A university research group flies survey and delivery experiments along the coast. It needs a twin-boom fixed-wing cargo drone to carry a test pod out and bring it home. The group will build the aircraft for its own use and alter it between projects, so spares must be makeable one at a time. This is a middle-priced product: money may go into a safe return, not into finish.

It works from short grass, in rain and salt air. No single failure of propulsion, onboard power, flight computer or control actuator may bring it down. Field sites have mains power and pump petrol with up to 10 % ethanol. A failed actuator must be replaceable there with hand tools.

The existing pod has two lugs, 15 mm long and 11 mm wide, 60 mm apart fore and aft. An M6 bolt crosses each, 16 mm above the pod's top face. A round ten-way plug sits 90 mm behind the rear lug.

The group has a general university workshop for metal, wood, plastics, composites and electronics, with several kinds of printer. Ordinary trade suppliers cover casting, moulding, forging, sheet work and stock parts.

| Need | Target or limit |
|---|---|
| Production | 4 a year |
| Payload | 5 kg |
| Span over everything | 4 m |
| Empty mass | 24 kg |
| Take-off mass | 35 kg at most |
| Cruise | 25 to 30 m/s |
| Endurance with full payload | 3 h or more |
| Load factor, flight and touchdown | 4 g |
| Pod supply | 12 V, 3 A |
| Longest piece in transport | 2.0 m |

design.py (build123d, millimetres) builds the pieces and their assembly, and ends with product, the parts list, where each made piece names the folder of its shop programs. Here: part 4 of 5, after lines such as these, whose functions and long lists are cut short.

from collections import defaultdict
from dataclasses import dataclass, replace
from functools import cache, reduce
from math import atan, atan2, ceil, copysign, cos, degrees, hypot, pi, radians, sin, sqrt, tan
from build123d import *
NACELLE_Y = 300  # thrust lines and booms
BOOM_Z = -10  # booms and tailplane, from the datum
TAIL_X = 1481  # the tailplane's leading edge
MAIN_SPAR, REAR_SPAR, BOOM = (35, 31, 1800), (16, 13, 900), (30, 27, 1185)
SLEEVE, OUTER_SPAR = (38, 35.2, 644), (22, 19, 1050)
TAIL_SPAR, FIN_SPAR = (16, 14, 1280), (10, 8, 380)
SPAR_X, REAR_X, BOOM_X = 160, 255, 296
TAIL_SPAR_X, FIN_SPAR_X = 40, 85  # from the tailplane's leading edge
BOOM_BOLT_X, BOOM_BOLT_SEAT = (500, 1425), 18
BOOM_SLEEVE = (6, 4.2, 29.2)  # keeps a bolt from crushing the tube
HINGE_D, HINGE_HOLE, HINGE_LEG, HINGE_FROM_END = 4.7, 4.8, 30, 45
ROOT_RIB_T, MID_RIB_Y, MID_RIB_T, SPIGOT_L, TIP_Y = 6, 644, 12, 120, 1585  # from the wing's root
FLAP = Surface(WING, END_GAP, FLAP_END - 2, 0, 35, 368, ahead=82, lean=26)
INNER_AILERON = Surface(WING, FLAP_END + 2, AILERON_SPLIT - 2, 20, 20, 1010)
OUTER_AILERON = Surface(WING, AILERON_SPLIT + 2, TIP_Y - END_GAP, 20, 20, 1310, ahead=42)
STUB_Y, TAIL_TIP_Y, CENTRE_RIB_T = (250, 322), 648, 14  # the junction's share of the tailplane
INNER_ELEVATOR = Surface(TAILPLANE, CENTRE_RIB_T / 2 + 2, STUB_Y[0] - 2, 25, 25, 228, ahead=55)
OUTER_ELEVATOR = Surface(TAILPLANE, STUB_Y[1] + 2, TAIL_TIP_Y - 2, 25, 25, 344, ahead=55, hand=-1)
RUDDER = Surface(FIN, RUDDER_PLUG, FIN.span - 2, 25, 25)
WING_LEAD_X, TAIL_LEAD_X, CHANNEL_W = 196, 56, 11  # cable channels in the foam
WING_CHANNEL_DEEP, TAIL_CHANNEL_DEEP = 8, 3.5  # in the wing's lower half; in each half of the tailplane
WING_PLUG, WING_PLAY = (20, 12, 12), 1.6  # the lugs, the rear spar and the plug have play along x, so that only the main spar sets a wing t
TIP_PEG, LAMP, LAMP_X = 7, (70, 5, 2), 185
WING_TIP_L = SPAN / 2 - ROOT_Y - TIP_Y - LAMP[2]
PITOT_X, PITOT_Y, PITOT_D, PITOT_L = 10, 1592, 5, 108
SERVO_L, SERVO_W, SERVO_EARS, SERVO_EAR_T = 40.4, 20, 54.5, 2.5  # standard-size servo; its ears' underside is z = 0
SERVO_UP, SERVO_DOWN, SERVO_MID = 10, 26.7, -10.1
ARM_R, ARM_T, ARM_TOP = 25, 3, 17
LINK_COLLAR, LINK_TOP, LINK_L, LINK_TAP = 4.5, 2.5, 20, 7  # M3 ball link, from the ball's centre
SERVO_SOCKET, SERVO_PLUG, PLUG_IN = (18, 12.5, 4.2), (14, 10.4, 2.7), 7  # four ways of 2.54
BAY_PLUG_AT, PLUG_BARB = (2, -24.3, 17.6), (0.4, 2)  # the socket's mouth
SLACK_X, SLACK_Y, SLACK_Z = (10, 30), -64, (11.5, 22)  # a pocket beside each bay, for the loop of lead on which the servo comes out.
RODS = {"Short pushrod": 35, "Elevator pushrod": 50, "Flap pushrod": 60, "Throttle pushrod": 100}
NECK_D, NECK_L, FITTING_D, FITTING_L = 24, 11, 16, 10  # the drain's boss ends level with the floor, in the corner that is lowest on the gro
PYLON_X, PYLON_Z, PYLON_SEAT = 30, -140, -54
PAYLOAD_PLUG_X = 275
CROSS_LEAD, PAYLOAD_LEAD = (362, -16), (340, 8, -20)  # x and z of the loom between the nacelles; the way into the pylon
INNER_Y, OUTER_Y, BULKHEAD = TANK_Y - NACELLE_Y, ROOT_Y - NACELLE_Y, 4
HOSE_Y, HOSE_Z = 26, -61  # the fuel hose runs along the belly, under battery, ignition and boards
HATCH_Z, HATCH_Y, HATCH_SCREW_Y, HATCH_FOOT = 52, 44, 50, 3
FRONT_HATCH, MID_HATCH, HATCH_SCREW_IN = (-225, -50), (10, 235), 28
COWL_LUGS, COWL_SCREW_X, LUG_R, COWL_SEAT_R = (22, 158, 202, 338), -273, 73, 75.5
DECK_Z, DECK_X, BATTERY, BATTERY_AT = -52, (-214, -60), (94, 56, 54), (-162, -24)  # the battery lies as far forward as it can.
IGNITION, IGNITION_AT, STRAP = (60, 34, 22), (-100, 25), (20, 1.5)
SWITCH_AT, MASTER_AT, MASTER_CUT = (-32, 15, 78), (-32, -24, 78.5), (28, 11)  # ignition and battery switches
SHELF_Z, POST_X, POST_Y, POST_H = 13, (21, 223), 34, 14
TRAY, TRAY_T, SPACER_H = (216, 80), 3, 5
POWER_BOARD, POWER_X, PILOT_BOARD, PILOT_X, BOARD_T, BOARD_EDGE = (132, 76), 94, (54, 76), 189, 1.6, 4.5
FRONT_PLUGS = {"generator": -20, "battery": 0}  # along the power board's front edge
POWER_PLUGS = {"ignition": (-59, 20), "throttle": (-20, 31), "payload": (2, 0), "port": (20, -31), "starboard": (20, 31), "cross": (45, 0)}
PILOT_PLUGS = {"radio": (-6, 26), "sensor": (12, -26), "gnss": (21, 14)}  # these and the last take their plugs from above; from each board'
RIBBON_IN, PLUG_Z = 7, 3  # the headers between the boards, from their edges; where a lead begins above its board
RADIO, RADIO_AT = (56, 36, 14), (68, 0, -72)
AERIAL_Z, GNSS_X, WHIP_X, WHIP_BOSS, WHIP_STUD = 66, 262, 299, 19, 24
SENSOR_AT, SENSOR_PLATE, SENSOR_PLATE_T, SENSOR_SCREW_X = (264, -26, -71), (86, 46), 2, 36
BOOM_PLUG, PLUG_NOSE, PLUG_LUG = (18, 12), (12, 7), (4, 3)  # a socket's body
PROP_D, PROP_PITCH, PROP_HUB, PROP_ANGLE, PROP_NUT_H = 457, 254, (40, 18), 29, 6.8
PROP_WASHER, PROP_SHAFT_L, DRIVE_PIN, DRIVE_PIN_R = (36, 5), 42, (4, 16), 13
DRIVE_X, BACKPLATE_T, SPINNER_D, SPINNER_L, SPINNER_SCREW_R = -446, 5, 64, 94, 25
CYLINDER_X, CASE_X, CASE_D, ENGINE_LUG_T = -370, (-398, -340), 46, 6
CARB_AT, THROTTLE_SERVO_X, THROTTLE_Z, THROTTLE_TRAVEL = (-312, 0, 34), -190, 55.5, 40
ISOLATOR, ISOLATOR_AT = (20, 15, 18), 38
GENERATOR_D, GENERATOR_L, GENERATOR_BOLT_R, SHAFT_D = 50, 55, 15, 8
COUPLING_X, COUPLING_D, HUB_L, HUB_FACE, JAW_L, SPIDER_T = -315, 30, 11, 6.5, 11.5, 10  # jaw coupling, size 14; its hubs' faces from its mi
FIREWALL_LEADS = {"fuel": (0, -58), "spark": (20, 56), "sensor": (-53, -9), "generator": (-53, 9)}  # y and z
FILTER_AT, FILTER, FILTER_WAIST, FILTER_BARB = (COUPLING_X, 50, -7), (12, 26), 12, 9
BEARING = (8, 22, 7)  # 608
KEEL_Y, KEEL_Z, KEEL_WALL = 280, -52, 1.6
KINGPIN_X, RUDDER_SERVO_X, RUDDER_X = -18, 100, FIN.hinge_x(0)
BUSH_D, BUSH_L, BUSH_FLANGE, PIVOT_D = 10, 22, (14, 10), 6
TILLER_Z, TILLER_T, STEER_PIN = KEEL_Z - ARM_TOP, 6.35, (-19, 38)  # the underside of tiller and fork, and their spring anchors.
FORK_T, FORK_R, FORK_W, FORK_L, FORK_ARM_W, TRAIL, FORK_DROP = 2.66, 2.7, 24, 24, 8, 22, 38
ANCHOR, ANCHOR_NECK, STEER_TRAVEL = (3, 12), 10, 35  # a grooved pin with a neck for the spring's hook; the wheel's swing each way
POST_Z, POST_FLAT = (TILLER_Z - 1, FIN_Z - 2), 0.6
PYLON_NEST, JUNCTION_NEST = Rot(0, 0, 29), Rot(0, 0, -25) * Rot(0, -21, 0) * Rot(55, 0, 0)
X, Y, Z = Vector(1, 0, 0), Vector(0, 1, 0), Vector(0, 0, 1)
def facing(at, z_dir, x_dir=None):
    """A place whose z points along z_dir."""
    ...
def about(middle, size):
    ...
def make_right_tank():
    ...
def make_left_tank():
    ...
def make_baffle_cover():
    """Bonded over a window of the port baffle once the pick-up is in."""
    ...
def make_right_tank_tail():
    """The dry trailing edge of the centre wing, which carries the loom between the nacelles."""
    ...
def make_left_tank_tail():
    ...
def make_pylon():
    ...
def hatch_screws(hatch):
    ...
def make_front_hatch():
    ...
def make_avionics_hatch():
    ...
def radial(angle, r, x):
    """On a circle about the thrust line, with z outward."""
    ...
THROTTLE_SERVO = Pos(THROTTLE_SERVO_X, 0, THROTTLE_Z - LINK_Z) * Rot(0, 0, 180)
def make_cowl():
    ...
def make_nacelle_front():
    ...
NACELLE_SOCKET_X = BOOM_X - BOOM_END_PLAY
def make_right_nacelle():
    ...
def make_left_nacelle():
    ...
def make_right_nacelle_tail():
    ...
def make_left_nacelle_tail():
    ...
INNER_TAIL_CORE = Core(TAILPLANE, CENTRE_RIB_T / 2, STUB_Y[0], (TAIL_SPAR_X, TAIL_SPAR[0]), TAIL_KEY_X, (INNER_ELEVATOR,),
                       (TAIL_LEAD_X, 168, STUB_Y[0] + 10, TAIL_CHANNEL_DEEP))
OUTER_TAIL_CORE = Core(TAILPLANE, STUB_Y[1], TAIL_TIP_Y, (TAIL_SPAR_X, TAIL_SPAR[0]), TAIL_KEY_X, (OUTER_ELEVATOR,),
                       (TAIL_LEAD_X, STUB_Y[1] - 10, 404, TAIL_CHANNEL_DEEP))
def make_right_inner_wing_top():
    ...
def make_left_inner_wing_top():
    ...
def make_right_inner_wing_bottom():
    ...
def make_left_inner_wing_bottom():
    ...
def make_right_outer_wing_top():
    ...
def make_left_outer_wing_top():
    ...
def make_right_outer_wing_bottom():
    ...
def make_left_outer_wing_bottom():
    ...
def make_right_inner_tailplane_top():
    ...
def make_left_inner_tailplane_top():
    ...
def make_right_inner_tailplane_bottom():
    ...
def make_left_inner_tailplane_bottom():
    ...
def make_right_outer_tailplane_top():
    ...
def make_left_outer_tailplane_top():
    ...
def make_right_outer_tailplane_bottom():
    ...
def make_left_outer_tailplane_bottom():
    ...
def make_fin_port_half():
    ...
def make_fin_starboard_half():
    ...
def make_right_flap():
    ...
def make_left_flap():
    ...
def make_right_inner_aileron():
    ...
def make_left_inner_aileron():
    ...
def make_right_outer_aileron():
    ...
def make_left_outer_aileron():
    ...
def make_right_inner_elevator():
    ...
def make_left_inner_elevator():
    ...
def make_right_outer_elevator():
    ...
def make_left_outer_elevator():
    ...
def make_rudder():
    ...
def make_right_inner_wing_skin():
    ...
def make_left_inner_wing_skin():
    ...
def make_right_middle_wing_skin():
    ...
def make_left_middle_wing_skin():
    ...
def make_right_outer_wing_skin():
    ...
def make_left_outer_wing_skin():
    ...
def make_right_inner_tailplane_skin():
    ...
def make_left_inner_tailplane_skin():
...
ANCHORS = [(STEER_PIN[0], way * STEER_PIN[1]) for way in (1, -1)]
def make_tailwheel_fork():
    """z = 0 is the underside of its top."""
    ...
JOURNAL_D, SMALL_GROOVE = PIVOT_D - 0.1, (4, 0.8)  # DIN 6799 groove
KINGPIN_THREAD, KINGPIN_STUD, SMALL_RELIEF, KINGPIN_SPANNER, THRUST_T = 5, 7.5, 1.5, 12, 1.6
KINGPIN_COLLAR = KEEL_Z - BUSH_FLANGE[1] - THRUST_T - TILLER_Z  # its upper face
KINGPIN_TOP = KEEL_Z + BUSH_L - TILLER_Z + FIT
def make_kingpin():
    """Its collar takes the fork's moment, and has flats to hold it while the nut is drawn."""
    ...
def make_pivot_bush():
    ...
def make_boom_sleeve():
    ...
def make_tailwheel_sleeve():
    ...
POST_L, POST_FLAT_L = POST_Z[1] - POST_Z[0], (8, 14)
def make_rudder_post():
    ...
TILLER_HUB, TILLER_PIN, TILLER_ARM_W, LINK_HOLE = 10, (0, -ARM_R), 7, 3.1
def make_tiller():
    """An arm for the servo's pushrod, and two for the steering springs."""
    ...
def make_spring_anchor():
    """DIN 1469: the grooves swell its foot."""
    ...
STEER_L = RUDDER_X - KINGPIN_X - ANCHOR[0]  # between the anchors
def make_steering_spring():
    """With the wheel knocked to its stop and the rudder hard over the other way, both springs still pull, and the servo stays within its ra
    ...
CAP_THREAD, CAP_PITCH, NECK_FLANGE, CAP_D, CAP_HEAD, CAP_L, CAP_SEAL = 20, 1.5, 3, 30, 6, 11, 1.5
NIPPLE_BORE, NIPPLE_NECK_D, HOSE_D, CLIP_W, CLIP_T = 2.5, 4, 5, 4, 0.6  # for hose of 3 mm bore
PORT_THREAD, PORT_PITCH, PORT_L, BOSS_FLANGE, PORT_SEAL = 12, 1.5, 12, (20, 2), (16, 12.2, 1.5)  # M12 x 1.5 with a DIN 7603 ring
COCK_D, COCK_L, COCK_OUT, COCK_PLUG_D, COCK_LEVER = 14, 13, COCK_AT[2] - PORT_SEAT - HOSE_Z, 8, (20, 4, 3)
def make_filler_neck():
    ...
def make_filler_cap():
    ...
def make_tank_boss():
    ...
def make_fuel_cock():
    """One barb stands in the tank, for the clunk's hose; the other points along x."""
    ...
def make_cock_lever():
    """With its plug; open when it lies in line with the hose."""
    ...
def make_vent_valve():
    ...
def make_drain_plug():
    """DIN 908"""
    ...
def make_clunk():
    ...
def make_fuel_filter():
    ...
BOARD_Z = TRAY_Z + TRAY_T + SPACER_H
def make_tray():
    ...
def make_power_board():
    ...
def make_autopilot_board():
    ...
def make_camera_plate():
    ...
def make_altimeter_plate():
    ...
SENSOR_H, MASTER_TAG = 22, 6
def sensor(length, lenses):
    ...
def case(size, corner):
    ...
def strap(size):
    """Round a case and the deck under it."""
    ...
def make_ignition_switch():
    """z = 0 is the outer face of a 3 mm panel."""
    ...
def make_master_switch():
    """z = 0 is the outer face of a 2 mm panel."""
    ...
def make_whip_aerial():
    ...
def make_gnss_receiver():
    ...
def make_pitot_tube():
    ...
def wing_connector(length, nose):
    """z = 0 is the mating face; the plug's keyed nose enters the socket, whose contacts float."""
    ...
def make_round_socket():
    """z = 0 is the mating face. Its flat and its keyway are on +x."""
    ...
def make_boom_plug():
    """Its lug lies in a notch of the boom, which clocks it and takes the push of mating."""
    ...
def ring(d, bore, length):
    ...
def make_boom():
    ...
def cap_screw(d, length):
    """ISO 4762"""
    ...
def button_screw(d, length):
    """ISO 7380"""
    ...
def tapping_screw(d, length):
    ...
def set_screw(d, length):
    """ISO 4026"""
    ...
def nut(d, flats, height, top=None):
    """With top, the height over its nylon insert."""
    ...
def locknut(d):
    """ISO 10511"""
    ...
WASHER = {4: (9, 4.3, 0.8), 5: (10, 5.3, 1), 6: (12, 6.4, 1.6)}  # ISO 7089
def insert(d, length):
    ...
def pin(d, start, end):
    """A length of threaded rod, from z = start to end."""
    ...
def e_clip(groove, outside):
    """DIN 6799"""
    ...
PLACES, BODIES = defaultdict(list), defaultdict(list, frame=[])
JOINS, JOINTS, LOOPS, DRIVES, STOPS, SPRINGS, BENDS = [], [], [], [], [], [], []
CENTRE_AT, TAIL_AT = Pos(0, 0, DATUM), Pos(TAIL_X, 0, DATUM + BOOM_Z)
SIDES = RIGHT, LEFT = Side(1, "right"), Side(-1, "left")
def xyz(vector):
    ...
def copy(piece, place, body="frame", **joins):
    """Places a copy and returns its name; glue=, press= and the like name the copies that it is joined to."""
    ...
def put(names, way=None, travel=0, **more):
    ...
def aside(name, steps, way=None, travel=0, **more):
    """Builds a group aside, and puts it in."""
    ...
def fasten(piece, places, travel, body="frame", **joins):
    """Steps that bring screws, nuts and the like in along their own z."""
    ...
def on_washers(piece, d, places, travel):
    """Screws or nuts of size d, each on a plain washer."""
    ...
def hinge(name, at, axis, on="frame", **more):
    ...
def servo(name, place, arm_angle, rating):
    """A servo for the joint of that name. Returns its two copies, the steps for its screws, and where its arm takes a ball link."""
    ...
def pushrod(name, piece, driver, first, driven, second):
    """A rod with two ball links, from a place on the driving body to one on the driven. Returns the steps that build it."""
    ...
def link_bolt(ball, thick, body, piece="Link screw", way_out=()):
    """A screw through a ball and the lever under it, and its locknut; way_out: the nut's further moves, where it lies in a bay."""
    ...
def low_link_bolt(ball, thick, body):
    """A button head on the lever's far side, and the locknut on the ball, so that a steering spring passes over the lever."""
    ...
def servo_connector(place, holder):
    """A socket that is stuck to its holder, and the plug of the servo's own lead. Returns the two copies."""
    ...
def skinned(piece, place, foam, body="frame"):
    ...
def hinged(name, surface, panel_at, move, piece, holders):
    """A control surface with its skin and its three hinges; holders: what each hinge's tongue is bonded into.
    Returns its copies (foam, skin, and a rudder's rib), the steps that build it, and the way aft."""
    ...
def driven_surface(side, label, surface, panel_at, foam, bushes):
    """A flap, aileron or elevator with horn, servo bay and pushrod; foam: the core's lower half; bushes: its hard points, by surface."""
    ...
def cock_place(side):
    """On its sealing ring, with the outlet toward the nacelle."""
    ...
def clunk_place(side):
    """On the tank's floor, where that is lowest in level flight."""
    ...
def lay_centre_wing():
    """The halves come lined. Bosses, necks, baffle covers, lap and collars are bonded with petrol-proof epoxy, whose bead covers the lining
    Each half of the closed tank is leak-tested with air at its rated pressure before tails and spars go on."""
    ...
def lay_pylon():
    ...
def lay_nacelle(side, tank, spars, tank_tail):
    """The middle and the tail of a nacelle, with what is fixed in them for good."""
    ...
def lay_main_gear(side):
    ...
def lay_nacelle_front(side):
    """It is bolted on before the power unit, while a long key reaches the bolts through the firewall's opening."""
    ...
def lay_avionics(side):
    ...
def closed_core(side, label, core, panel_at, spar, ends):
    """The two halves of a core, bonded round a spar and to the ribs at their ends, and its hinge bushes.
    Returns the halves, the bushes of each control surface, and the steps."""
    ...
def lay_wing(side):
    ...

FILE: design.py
def lay_fin(side, junction):
    """Fin, rudder and tailwheel on a junction. Both sides are alike."""
    at, rudder, steering, wheel = side.keel, f"{side.name} rudder", f"{side.name} steering", f"{side.name} tailwheel"
    fin_at, fork_at, tiller_at = at * FIN_PLACE, at * Pos(KINGPIN_X, 0, TILLER_Z), at * Pos(RUDDER_X, 0, TILLER_Z)
    spar = copy("Fin spar", at * Pos(FIN_SPAR_X, 0, FIN_SPAR_FOOT), glue=junction)
    halves = [copy("Fin starboard half", fin_at, glue=[spar, junction])]
    halves.append(copy("Fin port half", fin_at, glue=[spar, junction, halves[0]]))
    (*_, rib), blade_steps, aft = hinged(rudder, RUDDER, fin_at, RIGHT, "Rudder", [halves] * 3)
    tiller, fork = copy("Tiller", tiller_at, rudder), copy("Tailwheel fork", fork_at, steering)

    def anchors(place, body, lever):
        return fasten("Spring anchor", [place * Pos(*anchor, 0) for anchor in ANCHORS], 14, body, press=lever)

    steps = [put(spar, Z, 75), put(halves[0], Y, 20), put(halves[1], -Y, 20), skinned("Fin skin", fin_at, halves)[1],
             put(copy("Fin cap", fin_at, glue=halves), Z, 10), *aside(rudder, blade_steps, aft, HINGE_LEG + 5),
             put(copy("Pivot bush", at * Pos(RUDDER_X, 0, KEEL_Z), glue=junction), -Z, 25),
             put(copy("Rudder post", at * Pos(RUDDER_X, 0, POST_Z[0]), rudder, glue=rib), -Z, POST_L),
             *aside(f"{side.name} tiller", [put(tiller), *anchors(tiller_at, rudder, tiller)], -Z, 10),
             *fasten("Tiller set screw", [tiller_at * facing((PIVOT_D / 2 - POST_FLAT + 6, 0, TILLER_T / 2), X)], 10, rudder)]

    axle_at = fork_at * facing((TRAIL, 0, -FORK_DROP), Y)
    kingpin = copy("Kingpin", fork_at, steering)
    castor = [put(kingpin), put(copy("Thrust washer", fork_at * Pos(0, 0, KINGPIN_COLLAR), steering), Z, 40),
              put(copy("Pivot bush", at * Pos(KINGPIN_X, 0, KEEL_Z), glue=junction), Z, 40),
              put(copy("Kingpin clip", fork_at * Pos(0, 0, KINGPIN_TOP), steering, snap=kingpin), -X, 10),
              put(fork, -Z, 12), *anchors(fork_at, steering, fork),
              *fasten("Kingpin nut", [fork_at * Rot(180, 0, 0)], 10, steering),
              *aside(wheel, [put(copy("Tailwheel", axle_at, wheel)),
                             put(copy("Tailwheel sleeve", axle_at * Pos(0, 0, -FORK_W / 2), steering), Y, 26)], -Z, 45),
              *fasten("Tailwheel screw", [axle_at * Pos(0, 0, FORK_W / 2 + FORK_T)], 38, steering),
              *fasten("Tailwheel nut", [axle_at * Rot(180, 0, 0) * Pos(0, 0, FORK_W / 2 + FORK_T)], 10, steering)]
    hinge(steering, fork_at.position, Z, range=[-STEER_TRAVEL, STEER_TRAVEL])
    STOPS.extend({"joint": steering, "at": end, "between": [fork, junction]} for end in (-STEER_TRAVEL, STEER_TRAVEL))
    hinge(wheel, axle_at.position, Y, steering)

    unit, screws, arm = servo(rudder, at * RUDDER_SERVO, 90, {})
    half, plug = servo_connector(side(RIGHT.keel * facing(Vector(RUDDER_PLUG_AT) + Z * SERVO_SOCKET[1] / 2, X, Z)), junction)
    driven, springs = tiller_at * facing((*TILLER_PIN, -LINK_COLLAR), -Z), []
    for x, y in ANCHORS:
        hook = fork_at * facing((x + ANCHOR[0] / 2, y, ANCHOR_NECK), X)
        springs.append(copy("Steering spring", hook, steering))
        SPRINGS.append({"copy": springs[-1], "from": [steering, xyz(hook.position)], "to": [rudder, xyz(hook.position + X * STEER_L)]})
    rod = pushrod(f"{rudder} rod", "Short pushrod", f"{rudder} servo", arm, rudder, driven)
    module = [put(unit), *aside(f"{rudder} rod", rod, -Z, 10), *low_link_bolt(arm, ARM_T, f"{rudder} servo")]
    return [*steps, *aside(f"{side.name} castor", castor, -Z, 28),
            *aside(f"{rudder} plug", [put(half), put(plug, X, 8)], path=[[0, 0, 1], [0, -side.sign * RUDDER_PLUG_AT[1], 0], [0, 0, -35]]),
            *aside(f"{rudder} drive", module, -Z, 30), *screws, *link_bolt(driven, TILLER_T, rudder, "Tiller screw"),
            *(put(spring, Y * way, 20) for spring, way in zip(springs, (1, -1)))]


def lay_tail():
    rib = copy("Tail centre rib", TAIL_AT)
    spar = copy("Tail spar", TAIL_AT * facing((TAIL_SPAR_X, -TAIL_SPAR[2] / 2, 0), Y), glue=rib)
    steps, booms = [put(rib), put(spar, Y, 660)], []
    for side in SIDES:
        junction = copy(side.piece("tail junction"), side(RIGHT.keel * JUNCTION_NEST.inverse()), glue=spar)
        inner, inner_bushes, close_inner = closed_core(side, "inner tailplane", INNER_TAIL_CORE, TAIL_AT, spar, [rib, junction])
        outer, outer_bushes, close_outer = closed_core(side, "outer tailplane", OUTER_TAIL_CORE, TAIL_AT, spar, [junction])
        socket_at = side.nacelle * facing((TAIL_X + TAIL_SOCKET_X, 0, BOOM_Z), X, Z)
        steps += [*close_inner, skinned(side.piece("inner tailplane skin"), TAIL_AT, inner)[1], put(junction, Y * side.sign, 400),
                  put(copy("Round socket", socket_at, glue=junction), -X, 160), *close_outer,
                  skinned(side.piece("outer tailplane skin"), TAIL_AT, outer)[1],
                  put(copy("Tail tip", TAIL_AT * Rot(90 - 90 * side.sign, 0, 0), glue=outer), Y * side.sign, 10),
                  *driven_surface(side, "inner elevator", INNER_ELEVATOR, TAIL_AT, inner[0], inner_bushes),
                  *driven_surface(side, "outer elevator", OUTER_ELEVATOR, TAIL_AT, outer[0], outer_bushes),
                  *lay_fin(side, junction)]
        boom_at = side.nacelle * facing((BOOM_X, 0, BOOM_Z), X, Z)
        boom = copy("Boom", boom_at)
        booms += aside(f"{side.name} boom", [put(boom), *fasten("Boom sleeve", [side.nacelle * Pos(x, 0, BOOM_Z - BOOM_SLEEVE[2] / 2)
                                                                                for x in BOOM_BOLT_X], 32, glue=boom),
                                             put(copy("Boom plug", boom_at, glue=boom), -X, 15),
                                             put(copy("Boom plug", boom_at * Pos(0, 0, BOOM[2]) * Rot(180, 0, 0), glue=boom), X, 15)], X, 280)
    bolts = [side.nacelle * Pos(x, 0, BOOM_Z) for side in SIDES for x in BOOM_BOLT_X]
    return [*booms, *aside("tail", steps, X, 115), *on_washers("Boom screw", 4, [at * Pos(0, 0, BOOM_BOLT_SEAT) for at in bolts], 60),
            *on_washers("Boom nut", 4, [at * facing((0, 0, -BOOM_BOLT_SEAT), -Z) for at in bolts], 35)]


def lay_covers(side):
    at, name = side.nacelle, f"{side.name} propeller"
    hub = at * PROP_PLACE
    steps = [put(copy("Cowl", at), -X, 230), *fasten("Cowl screw", [at * radial(a, COWL_SEAT_R, COWL_SCREW_X) for a in COWL_LUGS], 12)]
    for piece, hatch in (("Front hatch", FRONT_HATCH), ("Avionics hatch", MID_HATCH)):
        steps += [put(copy(piece, at), Z, 35), *fasten("Cowl screw", [at * Pos(x, y, HATCH_Z + HATCH_FOOT) for x, y in hatch_screws(hatch)], 22)]
    top, plate = BACKPLATE_T + PROP_HUB[1], copy("Spinner backplate", hub, name)
    pins = fasten("Drive pin", [hub * Pos(pin_at) for pin_at in DRIVE_PINS], 14, name, press=plate)
    return [*steps, *aside(f"{side.name} backplate", [put(plate), *pins], -X, 50), *fasten("Propeller", [hub], 40, name),
            *fasten("Propeller washer", [hub * Pos(0, 0, top)], 22, name),
            *fasten("Propeller nut", [hub * Pos(0, 0, top + PROP_WASHER[1])], 16, name),
            *fasten("Propeller locknut", [hub * Pos(0, 0, top + PROP_WASHER[1] + PROP_NUT_H)], 10, name), *fasten("Spinner", [hub], 45, name),
            *fasten("Spinner screw", [hub * Pos(0, y, SPINNER_SEAT) for y in (-SPINNER_SCREW_R, SPINNER_SCREW_R)], 60, name)]


def lay_aircraft():
    order, halves, spars, tails = lay_centre_wing()
    for side, tank, tank_tail in zip(SIDES, halves, tails):
        order += [*lay_nacelle(side, tank, spars, tank_tail), *lay_main_gear(side), *lay_nacelle_front(side), *lay_avionics(side)]
    order += [*lay_pylon(), *lay_tail(), *lay_wing(RIGHT), *lay_wing(LEFT)]
    return order + [step for side in SIDES for step in lay_covers(side)]


def placed(piece, shape):
    return [place * shape for place in PLACES[piece]]


# ================================================================ Leads and fuel hoses.

SERVO_LEAD_D, LOOM_D, BATTERY_LEAD_D, LEAD_BEND = 1.3, 3, 3.5, 3.6  # a core of 0.5 mm2; a loom of them; 2.5 mm2; the bends' radius in diameters
SERVO_LEAD = Vector(SERVO_MID + SERVO_L / 2, 0, 4 - SERVO_DOWN)  # where it leaves a servo's case, along x


def lead(d, finish, place, *corners):
    """A lead along straight runs with round corners; the corners are given from a place."""
    points = [Plane(place).from_local_coords(corner) for corner in corners]
    ways = [(b - a).normalized() for a, b in zip(points, points[1:])]
    through = [(points[0], ways[0])]
    for corner, before, after in zip(points[1:], ways, ways[1:]):
        back = max(LEAD_BEND * d * tan(radians(before.get_angle(after)) / 2), d)
        through += [(corner - before * back, before), (corner + after * back, after)]
    return {"d": d, "finish": finish, "through": [["frame", xyz(at), xyz(way)] for at, way in (*through, (points[-1], ways[-1]))]}


def servo_lead(place, *corners, colours=("black", "red", "white", "green")):
    """A flat lead: its cores, one above the other."""
    return [lead(SERVO_LEAD_D, f"{colour} rubber", place * Pos(0, 0, (k - (len(colours) - 1) / 2) * SERVO_LEAD_D), *corners)
            for k, colour in enumerate(colours)]


BOARD_TOP = BOARD_Z + BOARD_T


def out_of(name, run, y=0):
    """The first two corners of a lead that leaves a socket: forward from the power board's front edge, else upward."""
    if name in FRONT_PLUGS:
        mouth = Vector(POWER_X - POWER_BOARD[0] / 2, FRONT_PLUGS[name] + y, BOARD_TOP + PLUG_Z)
        return mouth + X * 14, mouth - X * run
    middle, (x, across) = (POWER_X, POWER_PLUGS[name]) if name in POWER_PLUGS else (PILOT_X, PILOT_PLUGS[name])
    return [Vector(middle + x, across + y, BOARD_TOP + up) for up in (PLUG_Z, run)]


def engine_leads(side):
    at = side.nacelle
    hole = {name: lambda x, y=y, z=z: (x, y, z) for name, (y, z) in FIREWALL_LEADS.items()}
    box_front, box_back, box_z = *about(IGNITION_AT[0], IGNITION[0]), DECK_Z + IGNITION[2] / 2
    battery = Vector(BATTERY_AT[0] + BATTERY[0] / 2, BATTERY_AT[1], DECK_Z + BATTERY[2] / 2)
    tag, servo_at, master = Vector(SWITCH_AT) - Z * 18, Plane(THROTTLE_SERVO).from_local_coords(SERVO_LEAD), Vector(MASTER_AT) - Z * 17
    plus, minus = out_of("battery", 45, 3.6), out_of("battery", 30, -3.6)  # the XT60's plus pole is to starboard
    spark = [[*out_of("ignition", 25, y), (16, 20 + y, 61), (6, 20 + y, 38)] for y in (-1.5, 1.5)]
    return [
        lead(3, "blue rubber", at, *out_of("generator", 50), hole["generator"](-90), hole["generator"](GENERATOR_X + 5), (GENERATOR_X + 5, -24, 7)),
        lead(BATTERY_LEAD_D, "red rubber", at, battery, (master.X - MASTER_TAG, master.Y, battery.Z), master - X * MASTER_TAG),
        lead(BATTERY_LEAD_D, "red rubber", at, master + X * MASTER_TAG, (master.X + MASTER_TAG, master.Y, plus[1].Z - 6), *plus[::-1]),
        lead(BATTERY_LEAD_D, "black rubber", at, *minus, battery + (40, 10, 0), battery + Y * 10),
        lead(1.6, "red rubber", at, *spark[1], tag + (0, 3, -22), tag + (0, 3, 0)),
        lead(1.6, "red rubber", at, tag - (0, 3, 0), tag - (0, 3, 25), (box_back + 25, 22, box_z), (box_back, 22, box_z)),
        lead(1.6, "black rubber", at, *spark[0], (-22, 16, 30), (box_back + 25, 28, box_z), (box_back, 28, box_z)),
        lead(5, "stainless steel", at, (box_front, 20, box_z), (-160, 20, box_z), (-222, 46, -12), hole["spark"](-226), hole["spark"](-286),
             (-298, 14, 100), (CYLINDER_X + 48, 14, 100)),
        lead(2, "black rubber", at, (box_front, 34, box_z), (-142, 34, box_z), (-142, 30, 16), (-142, -62, 16), (-180, -62, -9), hole["sensor"](-232),
             hole["sensor"](-330), (-396, -43, -8), (-420, -31, 0), (-420, -21, 0)),
        lead(3, "black rubber", at, *out_of("throttle", 28), (30, 31, 62), (6, 33, 34), (-30, 30, 20), (-60, 23, servo_at.Z),
             servo_at + (-12, 23, 0), servo_at - X * 12, servo_at)]


def fuel_hoses(side):
    """From clunk to cock; from cock to filter in one length, with no joint in a bay that holds anything electric; from filter to carburettor."""
    s, cock, clunk = side.sign, Plane(cock_place(side)), clunk_place(side).position
    inside, outlet = cock.from_local_coords((0, 0, -PORT_L)), cock.from_local_coords((COCK_D / 2, 0, COCK_OUT)) - side.nacelle.position
    (x, y, z), carb, wall = FILTER_AT, Vector(CARB_AT) + Y * 14, FIREWALL_LEADS["fuel"]
    return [lead(HOSE_D, "yellow rubber", Pos(), inside, inside + Z * 46, clunk + (20, s * 62, 0), clunk + Y * s * 30, clunk),
            lead(HOSE_D, "grey rubber", side.nacelle, outlet, (outlet.X, -s * HOSE_Y, HOSE_Z), (-60, -s * HOSE_Y, HOSE_Z), (-215, 0, HOSE_Z),
                 (-240, *wall), (x + 15, *wall), (x, y, z - 39), (x, y, z - FILTER[1] / 2)),
            lead(HOSE_D, "grey rubber", side.nacelle, (x, y, z + FILTER[1] / 2), (x, y, carb.Z), (carb.X, y - 25, carb.Z), carb)]

def over_edge(name, s):
    """From a servo socket, aft over the board, and down between its edge and the hatch's rail."""
    start = out_of(name, 28)
    return *start, (start[1].X + 26, s * 35, start[1].Z), (start[1].X + 28, s * 41, 40), (start[1].X + 48, s * 57, 30)


def nacelle_leads(side):
    at, s = side.nacelle, side.sign
    outer, inner = ("starboard", "port")[::s]
    radio = Vector(RADIO_AT) + (RADIO[0] / 2, 0, RADIO[2] / 2)
    ribbon = POWER_X + POWER_BOARD[0] / 2 - RIBBON_IN, PILOT_X - PILOT_BOARD[0] / 2 + RIBBON_IN
    eye = Vector(SENSOR_AT[0], s * SENSOR_AT[1], SENSOR_AT[2] + SENSOR_H)
    to_radio, to_sensor = out_of("radio", 17), out_of("sensor", 17)
    return [
        lead(1, "grey rubber", at, *((x, 0, BOARD_TOP + up) for x, up in zip((ribbon[0], *ribbon, ribbon[1]), (0, 20, 20, 0)))),
        lead(LOOM_D, "black rubber", at, *over_edge(outer, s), (WING_LEAD_X, s * 57, 30), (WING_LEAD_X, s * 57, 0),
             (WING_LEAD_X, s * (OUTER_Y - WING_PLUG[1]), 0)),
        lead(LOOM_D, "black rubber", at, *over_edge(inner, -s), (236, -s * 54, 28), (236, -s * 14, -24), (268, 0, -20),
             (NACELLE_SOCKET_X - BOOM_PLUG[1], 0, BOOM_Z)),
        lead(2, "grey rubber", at, *to_radio, to_radio[1] + Y * 15.5, to_radio[1] + (0, 16, -16), (186, 46, 20), (186, 10, -32), radio + (24, 8, 0),
             radio + (0, 8, 0)),
        lead(2.5, "black rubber", at, radio - (0, 8, 0), radio + (24, -8, 0), (236, s * 12, -40), (236, s * 12, 24), (WHIP_X, 0, 24),
             (WHIP_X, 0, AERIAL_Z - WHIP_STUD)),
        lead(2, "grey rubber", at, *out_of("gnss", 17), (232, 8, 42), (GNSS_X, 0, 40), (GNSS_X, 0, AERIAL_Z)),
        lead(2, "grey rubber", at, *to_sensor, to_sensor[1] - Y * 15.5, to_sensor[1] - (0, 16, 16), (203, -47, 20), (205, -47, -25), eye + Z * 18, eye)]


def cross_link():
    """Between the two power boards, through the tails of the nacelles and of the tank. Each side's feed in it is fused where it starts."""
    x, z = CROSS_LEAD
    right, left = ([Vector(p) + Y * s * NACELLE_Y for p in (*out_of("cross", 28), (175, -s * 12, 62), (232, -s * 22, 46), (282, -s * 44, 16),
                                                            (298, -s * 44, -8), (x + 4, -s * 44, z + 4))] for s in (1, -1))
    return lead(LOOM_D, "purple rubber", CENTRE_AT, *right, *left[::-1])


def payload_leads(side):
    (x, z), s, (drop_x, drop_y, drop_z) = CROSS_LEAD, side.sign, PAYLOAD_LEAD
    start, middle, inlet = out_of("payload", 28), -s * NACELLE_Y, PYLON_Z + BOOM_PLUG[1]
    return [lead(3, "red rubber", side.nacelle, *start, start[1] - Y * s * 37, (start[1].X, -s * 41, 40), (125, -s * 64, 25), (270, -s * 62, 24),
                 (298, -s * 54, -18), (x - 5, -s * 54, z - 4), (x - 5, middle + s * 40, z - 4),
                 (drop_x, middle + s * drop_y, drop_z), (drop_x, middle + s * drop_y, -75), (PAYLOAD_PLUG_X, middle + s * 3, inlet + 35),
                 (PAYLOAD_PLUG_X, middle + s * 3, inlet))]


def in_bay(surface, *corners):
    return [Plane(surface.bay_place()).from_local_coords((x, surface.hand * y, z)) for x, y, z in corners]


def to_socket(surface, x, z):
    """From the channel at x and z to the socket in a servo's bay."""
    bay, (mouth, y, high) = Plane(surface.bay_place()), BAY_PLUG_AT
    level, back = z - bay.origin.Z, mouth - SERVO_SOCKET[0]
    return in_bay(surface, ((x - bay.origin.X - surface.hand * y * bay.y_dir.X) / bay.x_dir.X, y, level), (back - 9, y, level), (back - 4.5, y, high),
                  (back, y, high))


def own_lead(surface):
    """A servo's own lead, looped through the pocket beside its bay: the cover comes out 50 mm before the plug must be drawn."""
    case_end, (mouth, y, high) = Plane(BAY_SERVO).from_local_coords(SERVO_LEAD), BAY_PLUG_AT
    out, back, level = SLACK_X[1] - 4.5, SLACK_X[0] + 5, sum(SLACK_Z) / 2
    return in_bay(surface, case_end, (out, case_end.Y, case_end.Z), (out, y - 2, level), (out, SLACK_Y + 4, level), (back, SLACK_Y + 4, level),
                  (back, y, high), (mouth + SERVO_PLUG[0] - PLUG_IN, y, high))


def wing_leads(side):
    at, z = lambda *points: [side(RIGHT.wing * Pos(p)).position for p in points], -WING_CHANNEL_DEEP / 2
    lanes, surfaces = [WING_LEAD_X + 1.8 * k for k in range(2, -3, -1)], (FLAP, INNER_AILERON, OUTER_AILERON)
    ends = [to_socket(surface, x, z) for surface, x in zip(surfaces, lanes)]
    ends.append([(lanes[3], TIP_Y - 40, z), (lanes[1], PITOT_Y + 1, z), (LAMP_X, PITOT_Y + 1, 0), (LAMP_X, TIP_Y + WING_TIP_L, 0)])
    ends.append([(lanes[4], TIP_Y - 40, z), (lanes[2], PITOT_Y - 1, -3), (PITOT_X + PITOT_L, PITOT_Y, 0)])
    *servos, lamp, pitot = (at((x, ROOT_RIB_T, z), *end) for x, end in zip(lanes, ends))
    return [*(core for corners in (*servos, pitot, *(at(*own_lead(surface)) for surface in surfaces)) for core in servo_lead(Pos(), *corners)),
            *servo_lead(Pos(), *lamp, colours=("black", "red"))]


def tail_leads(side):
    """A loom from plug to plug in the boom, beside its bolts; then three leads under the tailplane's spar, and the servos' own leads."""
    at, x, start = lambda *points: [side(TAIL_AT * Pos(p)).position for p in points], TAIL_LEAD_X - 1.5, TAIL_SOCKET_X + BOOM_PLUG[1]
    rudder, mouth = Plane(RUDDER_SERVO).from_local_coords(SERVO_LEAD) + Y * KEEL_Y, Vector(RUDDER_PLUG_AT) + (0, KEEL_Y, SERVO_SOCKET[1] / 2)
    ends = [[(x + 2, KEEL_Y + 4, -17), (x, KEEL_Y - 14, 0), *to_socket(INNER_ELEVATOR, x, 0)],
            [(x + 2, KEEL_Y + 7, -17), (x + 2, KEEL_Y + 14, 0), (x, STUB_Y[1] - 10, 0), *to_socket(OUTER_ELEVATOR, x, 0)],
            [(x - 10, KEEL_Y + 10, -20), mouth - X * (SERVO_SOCKET[0] + 10), mouth - X * SERVO_SOCKET[0]]]
    runs = [[(start, y, -3), (start + 5, y, -3), (TAIL_SPAR_X - 14, y - 10, -17)] for y in (NACELLE_Y - 5, NACELLE_Y - 3, NACELLE_Y - 1)]
    own = [own_lead(INNER_ELEVATOR), own_lead(OUTER_ELEVATOR),
           [rudder, rudder + X * 32, mouth + (50, -3, 2), mouth + X * 20, mouth + X * (SERVO_PLUG[0] - PLUG_IN)]]
    loom = lead(LOOM_D, "black rubber", Pos(), *at(*[(x, NACELLE_Y - 7, 0) for x in (BOOM_X + BOOM_PLUG[1] - TAIL_X, BOOM_END - BOOM_PLUG[1])]))
    return [loom] + [core for corners in (*(run + end for run, end in zip(runs, ends)), *own) for core in servo_lead(Pos(), *at(*corners))]


def lay_cables():
    return [cross_link()] + [cable for side in SIDES for leads in (engine_leads, fuel_hoses, nacelle_leads, payload_leads, wing_leads, tail_leads)
                             for cable in leads(side)]


def lay_show():
    def pose(throttle, flap, aileron, elevator, rudder):
        return {f"{side.name} {joint}": angle for side in SIDES for joint, angle in (
            ("throttle", throttle), ("flap", flap), ("rudder", rudder), ("steering", rudder), ("inner elevator", elevator), ("outer elevator", elevator),
            ("inner aileron", -side.sign * aileron), ("outer aileron", -side.sign * aileron))}

    poses = [pose(40, 15, 0, 0, 0), pose(40, 15, 0, -25, 0), pose(15, 0, 20, -8, 25), pose(15, 0, -20, -8, -25), pose(-40, 35, 0, 15, 0),
             pose(0, 0, 0, 0, 0)]
    spins = [("propeller", 1080, 6), ("wheel", -720, 2), ("tailwheel", -1440, 1)]  # degrees a second, and for how long
    return [{"move": {**move, **{f"{side.name} {joint}": rate * min(second, last) for side in SIDES for joint, rate, last in spins}}, "seconds": 1,
             "steady": True}
            for second, move in enumerate(poses, 1)]


# ================================================================ The list of pieces


def made(name, material, finish, **more):
    return {name: {"folder": name.lower().replace(" ", "_"), "material": material, "finish": finish, **more}}


def unit(name, material, finish, grams, **more):
    return {"bought": name, "material": material, "finish": finish, "grams": grams, **more}


def carbon(tube):
    d, bore, length = tube
    return unit(f"roll-wrapped carbon tube {d} x {bore}, cut to {length}", "carbon fibre", "#15161a plastic",
                round(pi / 4 * (d * d - bore * bore) * length * 0.00155))


def thread(male, d, pitch, z0, z1, at=(0, 0)):
    return {"male": male, "d": d, "pitch": pitch, "from": [*at, z0], "to": [*at, z1]}


def studs(d, pitch, height, length):
    return [thread(True, d, pitch, 0, -length), thread(True, d, pitch, height, height + length)]


ENGINE = "four-stroke petrol aero engine 40 cc, 2.5 kW at 8500 rpm, with carburettor, silencer and rear shaft"
GENERATOR = "brushless outrunner motor 5055, 280 KV, as a 150 W generator"
SERVO = "digital CAN servo, standard size, 7.4 V 3.2 N m, 5 A at stall, 0.11 s for 60 deg, steel gears, with 25 mm arm"
COCK = "petrol cock, quarter turn, stud M12 x 1.5, with two barbs for 3 mm hose"
BALL_LINK, HINGE, MAIN_WHEEL = "ball link M3, nylon on a brass ball", "pinned hinge point 4.7 x 60", "aircraft wheel 150 x 38, bored for two 608 bearings"
TANKS = ["Right tank", "Left tank"]
SINTERED = [
    "Right tank tail", "Left tank tail", "Right nacelle", "Left nacelle", "Right nacelle tail", "Left nacelle tail",
    "Right root rib", "Left root rib", "Right middle rib", "Left middle rib", "Right wing tip", "Left wing tip", "Right tail junction",
    "Left tail junction", "Right servo cover", "Left servo cover", "Pylon", "Nacelle front", "Cowl", "Front hatch", "Avionics hatch", "Spinner",
    "Tail tip", "Tail centre rib", "Fin cap", "Rudder rib", "Servo box", "Coupling guard"]
FOAM = [
    "Right inner wing top", "Left inner wing top", "Right inner wing bottom", "Left inner wing bottom", "Right outer wing top", "Left outer wing top",
    "Right outer wing bottom", "Left outer wing bottom", "Right inner tailplane top", "Left inner tailplane top", "Right inner tailplane bottom",
    "Left inner tailplane bottom", "Right outer tailplane top", "Left outer tailplane top", "Right outer tailplane bottom",
    "Left outer tailplane bottom", "Right flap", "Left flap", "Right inner aileron", "Left inner aileron", "Right outer aileron",
    "Left outer aileron", "Right inner elevator", "Left inner elevator", "Right outer elevator", "Left outer elevator", "Fin port half",
    "Fin starboard half", "Rudder"]
SKINS = [f"{side} {surface} skin" for side in ("Right", "Left") for surface in (
    "inner wing", "middle wing", "outer wing", "inner tailplane", "outer tailplane", "flap", "inner aileron", "outer aileron",
    "inner elevator", "outer elevator")] + ["Fin skin", "Rudder skin"]
HORNS = ["Horn", "Flap horn", "Inner aileron horn", "Outer aileron horn"]

if __name__ == "__main__":
    order = lay_aircraft()
    assembly = Compound(children=[
        *placed("Right tank", make_right_tank()),  # Right tank
        *placed("Left tank", make_left_tank()),  # Left tank
        *placed("Right tank tail", make_right_tank_tail()),  # Right tank tail
        *placed("Left tank tail", make_left_tank_tail()),  # Left tank tail
        *placed("Right nacelle", make_right_nacelle()),  # Right nacelle
        *placed("Left nacelle", make_left_nacelle()),  # Left nacelle
        *placed("Right nacelle tail", make_right_nacelle_tail()),  # Right nacelle tail
        *placed("Left nacelle tail", make_left_nacelle_tail()),  # Left nacelle tail
        *placed("Right root rib", make_right_root_rib()),  # Right root rib
        *placed("Left root rib", make_left_root_rib()),  # Left root rib
        *placed("Right middle rib", make_right_middle_rib()),  # Right middle rib
        *placed("Left middle rib", make_left_middle_rib()),  # Left middle rib
        *placed("Right wing tip", make_right_wing_tip()),  # Right wing tip
        *placed("Left wing tip", make_left_wing_tip()),  # Left wing tip
        *placed("Right tail junction", make_right_tail_junction()),  # Right tail junction
        *placed("Left tail junction", make_left_tail_junction()),  # Left tail junction
        *placed("Right servo cover", make_right_servo_cover()),  # Right servo cover
        *placed("Left servo cover", make_left_servo_cover()),  # Left servo cover
        *placed("Pylon", make_pylon()),  # Pylon
        *placed("Nacelle front", make_nacelle_front()),  # Nacelle front
        *placed("Cowl", make_cowl()),  # Cowl
        *placed("Front hatch", make_front_hatch()),  # Front hatch
        *placed("Avionics hatch", make_avionics_hatch()),  # Avionics hatch
        *placed("Spinner", make_spinner()),  # Spinner
        *placed("Tail tip", make_tail_tip()),  # Tail tip
        *placed("Tail centre rib", make_tail_centre_rib()),  # Tail centre rib
        *placed("Fin cap", make_fin_cap()),  # Fin cap
        *placed("Rudder rib", make_rudder_rib()),  # Rudder rib
        *placed("Servo box", make_servo_box()),  # Servo box
        *placed("Coupling guard", make_coupling_guard()),  # Coupling guard
        *placed("Right inner wing top", make_right_inner_wing_top()),  # Right inner wing top
        *placed("Left inner wing top", make_left_inner_wing_top()),  # Left inner wing top
        *placed("Right inner wing bottom", make_right_inner_wing_bottom()),  # Right inner wing bottom
        *placed("Left inner wing bottom", make_left_inner_wing_bottom()),  # Left inner wing bottom
        *placed("Right outer wing top", make_right_outer_wing_top()),  # Right outer wing top
        *placed("Left outer wing top", make_left_outer_wing_top()),  # Left outer wing top
        *placed("Right outer wing bottom", make_right_outer_wing_bottom()),  # Right outer wing bottom
        *placed("Left outer wing bottom", make_left_outer_wing_bottom()),  # Left outer wing bottom
        *placed("Right inner tailplane top", make_right_inner_tailplane_top()),  # Right inner tailplane top
        *placed("Left inner tailplane top", make_left_inner_tailplane_top()),  # Left inner tailplane top
        *placed("Right inner tailplane bottom", make_right_inner_tailplane_bottom()),  # Right inner tailplane bottom
        *placed("Left inner tailplane bottom", make_left_inner_tailplane_bottom()),  # Left inner tailplane bottom
        *placed("Right outer tailplane top", make_right_outer_tailplane_top()),  # Right outer tailplane top
        *placed("Left outer tailplane top", make_left_outer_tailplane_top()),  # Left outer tailplane top
        *placed("Right outer tailplane bottom", make_right_outer_tailplane_bottom()),  # Right outer tailplane bottom
        *placed("Left outer tailplane bottom", make_left_outer_tailplane_bottom()),  # Left outer tailplane bottom
        *placed("Right flap", make_right_flap()),  # Right flap
        *placed("Left flap", make_left_flap()),  # Left flap
        *placed("Right inner aileron", make_right_inner_aileron()),  # Right inner aileron
        *placed("Left inner aileron", make_left_inner_aileron()),  # Left inner aileron
        *placed("Right outer aileron", make_right_outer_aileron()),  # Right outer aileron
        *placed("Left outer aileron", make_left_outer_aileron()),  # Left outer aileron
        *placed("Right inner elevator", make_right_inner_elevator()),  # Right inner elevator
        *placed("Left inner elevator", make_left_inner_elevator()),  # Left inner elevator
        *placed("Right outer elevator", make_right_outer_elevator()),  # Right outer elevator
        *placed("Left outer elevator", make_left_outer_elevator()),  # Left outer elevator
        *placed("Fin port half", make_fin_port_half()),  # Fin port half
        *placed("Fin starboard half", make_fin_starboard_half()),  # Fin starboard half
        *placed("Rudder", make_rudder()),  # Rudder
        *placed("Right inner wing skin", make_right_inner_wing_skin()),  # Right inner wing skin
        *placed("Left inner wing skin", make_left_inner_wing_skin()),  # Left inner wing skin
        *placed("Right middle wing skin", make_right_middle_wing_skin()),  # Right middle wing skin
        *placed("Left middle wing skin", make_left_middle_wing_skin()),  # Left middle wing skin
        *placed("Right outer wing skin", make_right_outer_wing_skin()),  # Right outer wing skin
        *placed("Left outer wing skin", make_left_outer_wing_skin()),  # Left outer wing skin
        *placed("Right inner tailplane skin", make_right_inner_tailplane_skin()),  # Right inner tailplane skin
        *placed("Left inner tailplane skin", make_left_inner_tailplane_skin()),  # Left inner tailplane skin
        *placed("Right outer tailplane skin", make_right_outer_tailplane_skin()),  # Right outer tailplane skin
        *placed("Left outer tailplane skin", make_left_outer_tailplane_skin()),  # Left outer tailplane skin
        *placed("Right flap skin", make_right_flap_skin()),  # Right flap skin
        *placed("Left flap skin", make_left_flap_skin()),  # Left flap skin
        *placed("Right inner aileron skin", make_right_inner_aileron_skin()),  # Right inner aileron skin
        *placed("Left inner aileron skin", make_left_inner_aileron_skin()),  # Left inner aileron skin
        *placed("Right outer aileron skin", make_right_outer_aileron_skin()),  # Right outer aileron skin
        *placed("Left outer aileron skin", make_left_outer_aileron_skin()),  # Left outer aileron skin
        *placed("Right inner elevator skin", make_right_inner_elevator_skin()),  # Right inner elevator skin
        *placed("Left inner elevator skin", make_left_inner_elevator_skin()),  # Left inner elevator skin
        *placed("Right outer elevator skin", make_right_outer_elevator_skin()),  # Right outer elevator skin
        *placed("Left outer elevator skin", make_left_outer_elevator_skin()),  # Left outer elevator skin
        *placed("Fin skin", make_fin_skin()),  # Fin skin
        *placed("Rudder skin", make_rudder_skin()),  # Rudder skin
        *placed("Hinge bush", make_hinge_bush()),  # Hinge bush
        *placed("Horn", make_horn()),  # Horn
        *placed("Flap horn", make_flap_horn()),  # Flap horn
        *placed("Inner aileron horn", make_inner_aileron_horn()),  # Inner aileron horn
        *placed("Outer aileron horn", make_outer_aileron_horn()),  # Outer aileron horn
        *placed("Right leg", make_right_leg()),  # Right leg
        *placed("Left leg", make_left_leg()),  # Left leg
        *placed("Firewall", make_firewall()),  # Firewall
        *placed("Generator cup", make_generator_cup()),  # Generator cup
        *placed("Bearer plate", make_bearer_plate()),  # Bearer plate
        *placed("Bearer beam", make_bearer_beam()),  # Bearer beam
        *placed("Load plate", make_load_plate()),  # Load plate
        *placed("Baffle cover", make_baffle_cover()),  # Baffle cover
        *placed("Spinner backplate", make_spinner_backplate()),  # Spinner backplate
        *placed("Propeller washer", make_propeller_washer()),  # Propeller washer
        *placed("Tiller", make_tiller()),  # Tiller
        *placed("Filler neck", make_filler_neck()),  # Filler neck
        *placed("Filler cap", make_filler_cap()),  # Filler cap
        *placed("Tank boss", make_tank_boss()),  # Tank boss
        *placed("Axle", make_axle()),  # Axle
        *placed("Kingpin", make_kingpin()),  # Kingpin
        *placed("Rudder post", make_rudder_post()),  # Rudder post
        *placed("Pivot bush", make_pivot_bush()),  # Pivot bush
        *placed("Boom sleeve", make_boom_sleeve()),  # Boom sleeve
        *placed("Tailwheel sleeve", make_tailwheel_sleeve()),  # Tailwheel sleeve
        *placed("Tailwheel fork", make_tailwheel_fork()),  # Tailwheel fork
        *placed("Steering spring", make_steering_spring()),  # Steering spring
        *placed("Tray", make_tray()),  # Tray
        *placed("Camera plate", make_camera_plate()),  # Camera plate
        *placed("Altimeter plate", make_altimeter_plate()),  # Altimeter plate
        *placed("Power board", make_power_board()),  # Power board
        *placed("Autopilot board", make_autopilot_board()),  # Autopilot board
        *placed("Main spar", ring(*MAIN_SPAR)),  # Main spar
        *placed("Rear spar", ring(*REAR_SPAR)),  # Rear spar
        *placed("Wing sleeve", ring(*SLEEVE)),  # Wing sleeve
        *placed("Outer spar", ring(*OUTER_SPAR)),  # Outer spar
        *placed("Tail spar", ring(*TAIL_SPAR)),  # Tail spar
        *placed("Fin spar", ring(*FIN_SPAR)),  # Fin spar
        *placed("Boom", make_boom()),  # Boom
        *placed("Engine", make_engine()),  # Engine
        *placed("Crankshaft", make_crankshaft()),  # Crankshaft
        *placed("Silencer", make_silencer()),  # Silencer
        *placed("Throttle lever", make_throttle_lever()),  # Throttle lever
        *placed("Generator stator", make_generator_stator()),  # Generator stator
        *placed("Generator rotor", make_generator_rotor()),  # Generator rotor
        *placed("Coupling hub", make_coupling_hub()),  # Coupling hub
        *placed("Coupling spider", make_coupling_spider()),  # Coupling spider
        *placed("Isolator", make_isolator()),  # Isolator
        *placed("Tray damper", buffer(12, POST_H, 10, 4)),  # Tray damper
        *placed("Propeller", make_propeller()),  # Propeller
        *placed("Ignition box", case(IGNITION, 3)),  # Ignition box
        *placed("Ignition switch", make_ignition_switch()),  # Ignition switch
        *placed("Master switch", make_master_switch()),  # Master switch
        *placed("Battery", case(BATTERY, 0.5)),  # Battery
        *placed("Battery strap", strap(BATTERY)),  # Battery strap
        *placed("Ignition strap", strap(IGNITION)),  # Ignition strap
        *placed("Servo", make_servo()),  # Servo
        *placed("Servo output", make_servo_output()),  # Servo output
        *placed("Link eye", make_link_eye()),  # Link eye
        *placed("Link ball", make_link_ball()),  # Link ball
        *placed("Hinge tongue", make_hinge_tongue()),  # Hinge tongue
        *placed("Hinge fork", make_hinge_fork()),  # Hinge fork
        *placed("Main hub", make_main_hub()),  # Main hub
        *placed("Main tyre", make_main_tyre()),  # Main tyre
        *placed("Tailwheel", make_tailwheel()),  # Tailwheel
        *placed("Data radio", case(RADIO, 2)),  # Data radio
        *placed("Whip aerial", make_whip_aerial()),  # Whip aerial
        *placed("GNSS receiver", make_gnss_receiver()),  # GNSS receiver
        *placed("Camera", sensor(30, 1)),  # Camera
        *placed("Laser altimeter", sensor(56, 2)),  # Laser altimeter
        *placed("Pitot tube", make_pitot_tube()),  # Pitot tube
        *placed("Right lamp", case(LAMP, 2)),  # Right lamp
        *placed("Left lamp", case(LAMP, 2)),  # Left lamp
        *placed("Wing socket", wing_connector(WING_PLUG[1], 5)),  # Wing socket
        *placed("Wing plug", wing_connector(ROOT_RIB_T, -4.8)),  # Wing plug
        *placed("Round socket", make_round_socket()),  # Round socket
        *placed("Boom plug", make_boom_plug()),  # Boom plug
        *placed("Servo socket", make_servo_socket()),  # Servo socket
        *placed("Servo plug", make_servo_plug()),  # Servo plug
        *placed("Fuel cock", make_fuel_cock()),  # Fuel cock
        *placed("Cock lever", make_cock_lever()),  # Cock lever
        *placed("Clunk", make_clunk()),  # Clunk
        *placed("Vent valve", make_vent_valve()),  # Vent valve
        *placed("Fuel filter", make_fuel_filter()),  # Fuel filter
        *placed("Grommet", make_grommet()),  # Grommet
        *placed("Rod gaiter", make_rod_gaiter()),  # Rod gaiter
        *placed("Hose clip", ring(NIPPLE_NECK_D + 2 * CLIP_T, NIPPLE_NECK_D, CLIP_W)),  # Hose clip
        *placed("Drive pin", make_drive_pin()),  # Drive pin
        *placed("Spring anchor", make_spring_anchor()),  # Spring anchor
        *placed("Drain plug", make_drain_plug()),  # Drain plug
        *placed("Port seal", ring(*PORT_SEAL)),  # Port seal
        *placed("Cap seal", ring(26, CAP_THREAD + 0.2, CAP_SEAL)),  # Cap seal
        *placed("Board spacer", ring(6, 3.2, SPACER_H)),  # Board spacer
        *placed("Bearing outer ring", ring(BEARING[1], 13, BEARING[2])),  # Bearing outer ring
        *placed("Bearing inner ring", ring(12.5, BEARING[0], BEARING[2])),  # Bearing inner ring
        *placed("Short pushrod", pin(3, -RODS["Short pushrod"], 0)),  # Short pushrod
        *placed("Elevator pushrod", pin(3, -RODS["Elevator pushrod"], 0)),  # Elevator pushrod
        *placed("Flap pushrod", pin(3, -RODS["Flap pushrod"], 0)),  # Flap pushrod
        *placed("Throttle pushrod", pin(3, -RODS["Throttle pushrod"], 0)),  # Throttle pushrod
        *placed("Link screw", cap_screw(3, 16)),  # Link screw
        *placed("Tiller screw", cap_screw(3, 20)),  # Tiller screw
        *placed("Engine screw", cap_screw(4, 35)),  # Engine screw
        *placed("Hanger bolt", cap_screw(6, 40)),  # Hanger bolt
        *placed("Board screw", cap_screw(3, 14)),  # Board screw
        *placed("Spinner screw", cap_screw(3, 14)),  # Spinner screw
        *placed("Generator screw", cap_screw(4, 10)),  # Generator screw
        *placed("Bearer screw", cap_screw(4, 16)),  # Bearer screw
        *placed("Wing screw", cap_screw(4, 16)),  # Wing screw
        *placed("Tailwheel screw", cap_screw(4, 35)),  # Tailwheel screw
        *placed("Boom screw", cap_screw(4, 45)),  # Boom screw
        *placed("Firewall screw", cap_screw(5, 12)),  # Firewall screw
        *placed("Pylon screw", cap_screw(5, 16)),  # Pylon screw
        *placed("Front bolt", cap_screw(5, 35)),  # Front bolt
        *placed("Cowl screw", button_screw(3, 8)),  # Cowl screw
        *placed("Cup screw", button_screw(3, 10)),  # Cup screw
        *placed("Rudder link screw", button_screw(3, 16)),  # Rudder link screw
        *placed("Leg screw", button_screw(6, 20)),  # Leg screw
        *placed("Servo screw", tapping_screw(2.9, 9.5)),  # Servo screw
        *placed("Plate screw", tapping_screw(2.9, 9.5)),  # Plate screw
        *placed("Cover screw", tapping_screw(2.2, 9.5)),  # Cover screw
        *placed("Hub set screw", set_screw(4, 10)),  # Hub set screw
        *placed("Tiller set screw", set_screw(4, 6)),  # Tiller set screw
        *placed("Link nut", locknut(3)),  # Link nut
        *placed("Board nut", locknut(3)),  # Board nut
        *placed("Cup nut", locknut(3)),  # Cup nut
        *placed("Damper nut", locknut(4)),  # Damper nut
        *placed("Engine nut", locknut(4)),  # Engine nut
        *placed("Kingpin nut", locknut(5)),  # Kingpin nut
        *placed("Front nut", locknut(5)),  # Front nut
        *placed("Hanger nut", locknut(6)),  # Hanger nut
        *placed("Tailwheel nut", locknut(4)),  # Tailwheel nut
        *placed("Boom nut", locknut(4)),  # Boom nut
        *placed("Isolator nut", locknut(6)),  # Isolator nut
        *placed("Axle nut", locknut(8)),  # Axle nut
        *placed("Jam nut", nut(3, 5.5, 2.4)),  # Jam nut
        *placed("Propeller nut", nut(8, 13, PROP_NUT_H)),  # Propeller nut
        *placed("Propeller locknut", nut(8, 13, 4)),  # Propeller locknut
        *placed("Thrust washer", ring(12, 6.4, THRUST_T)),  # Thrust washer
        *placed("Panel nut", nut(6, 10, 3.2)),  # Panel nut
        *placed("Axle clip", e_clip(CLIP_GROOVE[0], 12)),  # Axle clip
        *placed("Kingpin clip", e_clip(SMALL_GROOVE[0], 9)),  # Kingpin clip
        *placed("Washer M4", ring(*WASHER[4])),  # Washer M4
        *placed("Washer M5", ring(*WASHER[5])),  # Washer M5
        *placed("Washer M6", ring(*WASHER[6])),  # Washer M6
        *placed("Insert M3", insert(3, 6)),  # Insert M3
        *placed("Insert M4", insert(4, 8)),  # Insert M4
        *placed("Insert M5", insert(5, 8)),  # Insert M5
    ])

    product = {
        "name": "Twin-boom cargo drone",
        "yearly": 4,
        "pieces": {
            **{k: v for name in TANKS for k, v in made(name, "PA12", "#e9e6dc plastic", inside="#e9e6dc epoxy tank lining paint").items()},
            **{k: v for name in SINTERED for k, v in made(name, "PA12", "#e9e6dc plastic").items()},
            **{k: v for name in FOAM for k, v in made(name, "foam", "#e2e3e4 plastic").items()},
            **{k: v for name in SKINS for k, v in made(name, "fabric", "#e2e3e4 paint").items()},
            **{k: v for name in HORNS for k, v in made(name, "PA12", "black plastic").items()},
            **{name: {"bought": f"ROD M3x{length}"} for name, length in RODS.items()},
            **made("Hinge bush", "spruce", "spruce"),
            **made("Right leg", "aluminium 7075-T6", "#e4e2da paint"),
            **made("Left leg", "aluminium 7075-T6", "#e4e2da paint"),
            **made("Firewall", "aluminium 6061-T6", "aluminium"),
            **made("Bearer plate", "aluminium 6061-T6", "aluminium"),
            **made("Bearer beam", "aluminium 6061-T6", "aluminium"),
            **made("Load plate", "aluminium 6061-T6", "aluminium"),
            **made("Baffle cover", "aluminium 6061-T6", "aluminium"),
            **made("Generator cup", "aluminium 3003-H14", "aluminium"),
            **made("Propeller washer", "aluminium 6061-T6", "aluminium"),
            **made("Spinner backplate", "aluminium 6061-T6", "aluminium"),
            **made("Tiller", "aluminium 6061-T6", "black anodised aluminium"),
            **made("Filler neck", "aluminium 6061-T6", "aluminium", threads=[thread(False, CAP_THREAD, CAP_PITCH, NECK_FLANGE, -NECK_L)]),
            **made("Filler cap", "aluminium 6061-T6", "aluminium", threads=[thread(True, CAP_THREAD, CAP_PITCH, -RELIEF, -CAP_L)]),
            **made("Tank boss", "aluminium 6061-T6", "aluminium", threads=[thread(False, PORT_THREAD, PORT_PITCH, BOSS_FLANGE[1], -FITTING_L)]),
            **made("Axle", "alloy steel 42CrMo4", "zinc steel"),
            **made("Kingpin", "alloy steel 42CrMo4", "zinc steel"),
            **made("Rudder post", "aluminium 7075-T6", "aluminium"),
            **made("Pivot bush", "PET", "white plastic"),
            **made("Boom sleeve", "brass C360", "brass"),
            **made("Tailwheel sleeve", "brass C360", "brass"),
            **made("Tailwheel fork", "aluminium 5052-H32", "aluminium"),

            **made("Steering spring", "spring steel", "zinc steel"),
            **made("Tray", "phenolic laminate", "#b9b77e plastic"),
            **made("Camera plate", "acrylic", "black plastic"),
            **made("Altimeter plate", "acrylic", "#e9e6dc plastic"),
            **made("Power board", "FR4", "green"),
            **made("Autopilot board", "FR4", "green"),
            "Main spar": carbon(MAIN_SPAR),
            "Rear spar": carbon(REAR_SPAR),
            "Wing sleeve": carbon(SLEEVE),
            "Outer spar": carbon(OUTER_SPAR),
            "Tail spar": carbon(TAIL_SPAR),
            "Fin spar": carbon(FIN_SPAR),
            "Boom": carbon(BOOM),
            "Engine": unit(ENGINE, "aluminium", "#9a9c9e paint", 900),
            "Crankshaft": unit(ENGINE, "steel", "steel", 250,
                               threads=[{"male": True, "d": SHAFT_D, "pitch": 1, "from": [DRIVE_X - 18, 0, 0], "to": [DRIVE_X - PROP_SHAFT_L, 0, 0]}]),
            "Silencer": unit(ENGINE, "aluminium", "#26282a paint", 115),
            "Throttle lever": unit(ENGINE, "steel", "blackened steel", 10),
            "Generator stator": unit(GENERATOR, "steel", "copper", 230, threads=[thread(False, 4, 0.7, 0, 8, at) for at in GENERATOR_BOLTS]),
            "Generator rotor": unit(GENERATOR, "steel", "blackened steel", 150),
            "Coupling hub": unit("hub for a jaw coupling of size 14, 30 across, bore 8, tapped M4", "aluminium", "aluminium", 22,
                                 threads=[{"male": False, "d": 4, "pitch": 0.7, "from": [COUPLING_D / 2, 0, HUB_L / 2], "to": [SHAFT_D / 2, 0, HUB_L / 2]}]),
            "Coupling spider": unit("spider for a jaw coupling of size 14, 98 Shore A, 12.5 N m, 500 N m/rad", "TPU", "#b3261e plastic", 5),
            "Isolator": unit("rubber buffer mount 20 x 15 M6, two studs 18 mm", "steel and rubber", "black rubber", 21,
                             threads=studs(6, 1, *ISOLATOR[1:])),
            "Tray damper": unit("silicone gel mount 12 x 14 M4, 1.8 N/mm, two studs 10 mm", "steel and silicone", "#4f8fc0 plastic", 4,
                                threads=studs(4, 0.7, POST_H, 10)),
            "Propeller": unit("propeller 18 x 10, two blades, glass-filled nylon", "PA6-GF30", "#c9ccd0 plastic", 130),
            "Ignition box": unit("capacitor-discharge ignition box 4.8 to 8.4 V 0.6 A, with shielded plug lead", "aluminium", "aluminium", 95),
            "Ignition switch": unit("toggle switch, on-off, 28 V 5 A, bush M6 x 0.75", "steel", "chrome", 6, threads=[thread(True, 6, 0.75, -3, 5)]),
            "Master switch": unit("snap-in battery switch with rocker, 1-pole, 12 V 35 A, for a 28 x 11 cut-out", "PA6", "black plastic", 8),
            "Battery": unit("LiFePO4 battery pack 6.6 V 8.4 Ah 60 A, with protection board and thermistor", "cells in sleeve", "#27508f plastic",
                            570),
            "Battery strap": unit("hook-and-loop strap 20 x 300", "fabric", "black fabric", 6, flexible=True),
            "Ignition strap": unit("hook-and-loop strap 20 x 200", "fabric", "black fabric", 4, flexible=True),
            "Servo": unit(SERVO, "PA6-GF30", "black plastic", 62),
            "Servo output": unit(SERVO, "aluminium", "black anodised aluminium", 6),
            "Link eye": unit(BALL_LINK, "PA6", "black plastic", 0.7,
                             threads=[{"male": False, "d": 3, "pitch": 0.5, "from": [LINK_L, 0, 0], "to": [LINK_TAP, 0, 0]}]),
            "Link ball": unit(BALL_LINK, "brass", "brass", 0.8),
            "Hinge tongue": unit(HINGE, "PA6", "white plastic", 0.6),
            "Hinge fork": unit(HINGE, "PA6", "white plastic", 0.7),
            "Main hub": unit(MAIN_WHEEL, "PA6-GF30", "#2b2b2d plastic", 80),
            "Main tyre": unit(MAIN_WHEEL, "rubber", "black rubber", 190),
            "Tailwheel": unit("tailwheel 65 x 22, rubber on nylon, plain bore 6", "PA6", "black rubber", 38),
            "Data radio": unit("radio modem 868 MHz for telemetry and the safety pilot's sticks, 5 V 0.8 A", "aluminium", "aluminium", 45),
            "Whip aerial": unit("whip aerial 868 MHz with bulkhead stud M6 x 0.75", "plastic", "black plastic", 14,
                                threads=[thread(True, 6, 0.75, 0, -WHIP_STUD)]),
            "GNSS receiver": unit("GNSS receiver with compass, 5 V 0.1 A", "plastic", "#dedcd4 plastic", 32),
            "Camera": unit("video camera 5 V 0.2 A", "plastic", "black plastic", 30),
            "Laser altimeter": unit("laser altimeter 100 m, 5 V 0.2 A", "plastic", "black plastic", 38),
            "Pitot tube": unit("pitot-static tube with CAN airspeed sensor, 5 V 0.02 A", "aluminium", "aluminium", 9),
            "Right lamp": unit("LED navigation lamp, green, 5 V 0.1 A", "PC", "#3fae5a plastic", 2),
            "Left lamp": unit("LED navigation lamp, red behind a clear lens, 5 V 0.1 A", "PC", "white plastic", 2),
            "Wing socket": unit("keyed blind-mate socket with floating contacts, 12 ways of 5 A", "PA6", "black plastic", 5),
            "Wing plug": unit("keyed blind-mate plug, 12 ways of 5 A", "PA6", "black plastic", 4),
            "Round socket": unit("round keyed blind-mate socket with flange and flat, 10 ways of 5 A", "PA6", "black plastic", 6),
            "Boom plug": unit("round keyed blind-mate plug, 10 ways of 5 A", "PA6", "black plastic", 9),
            "Servo socket": unit("keyed in-line socket with latch, 4 ways of 5 A", "PA6", "black plastic", 1),
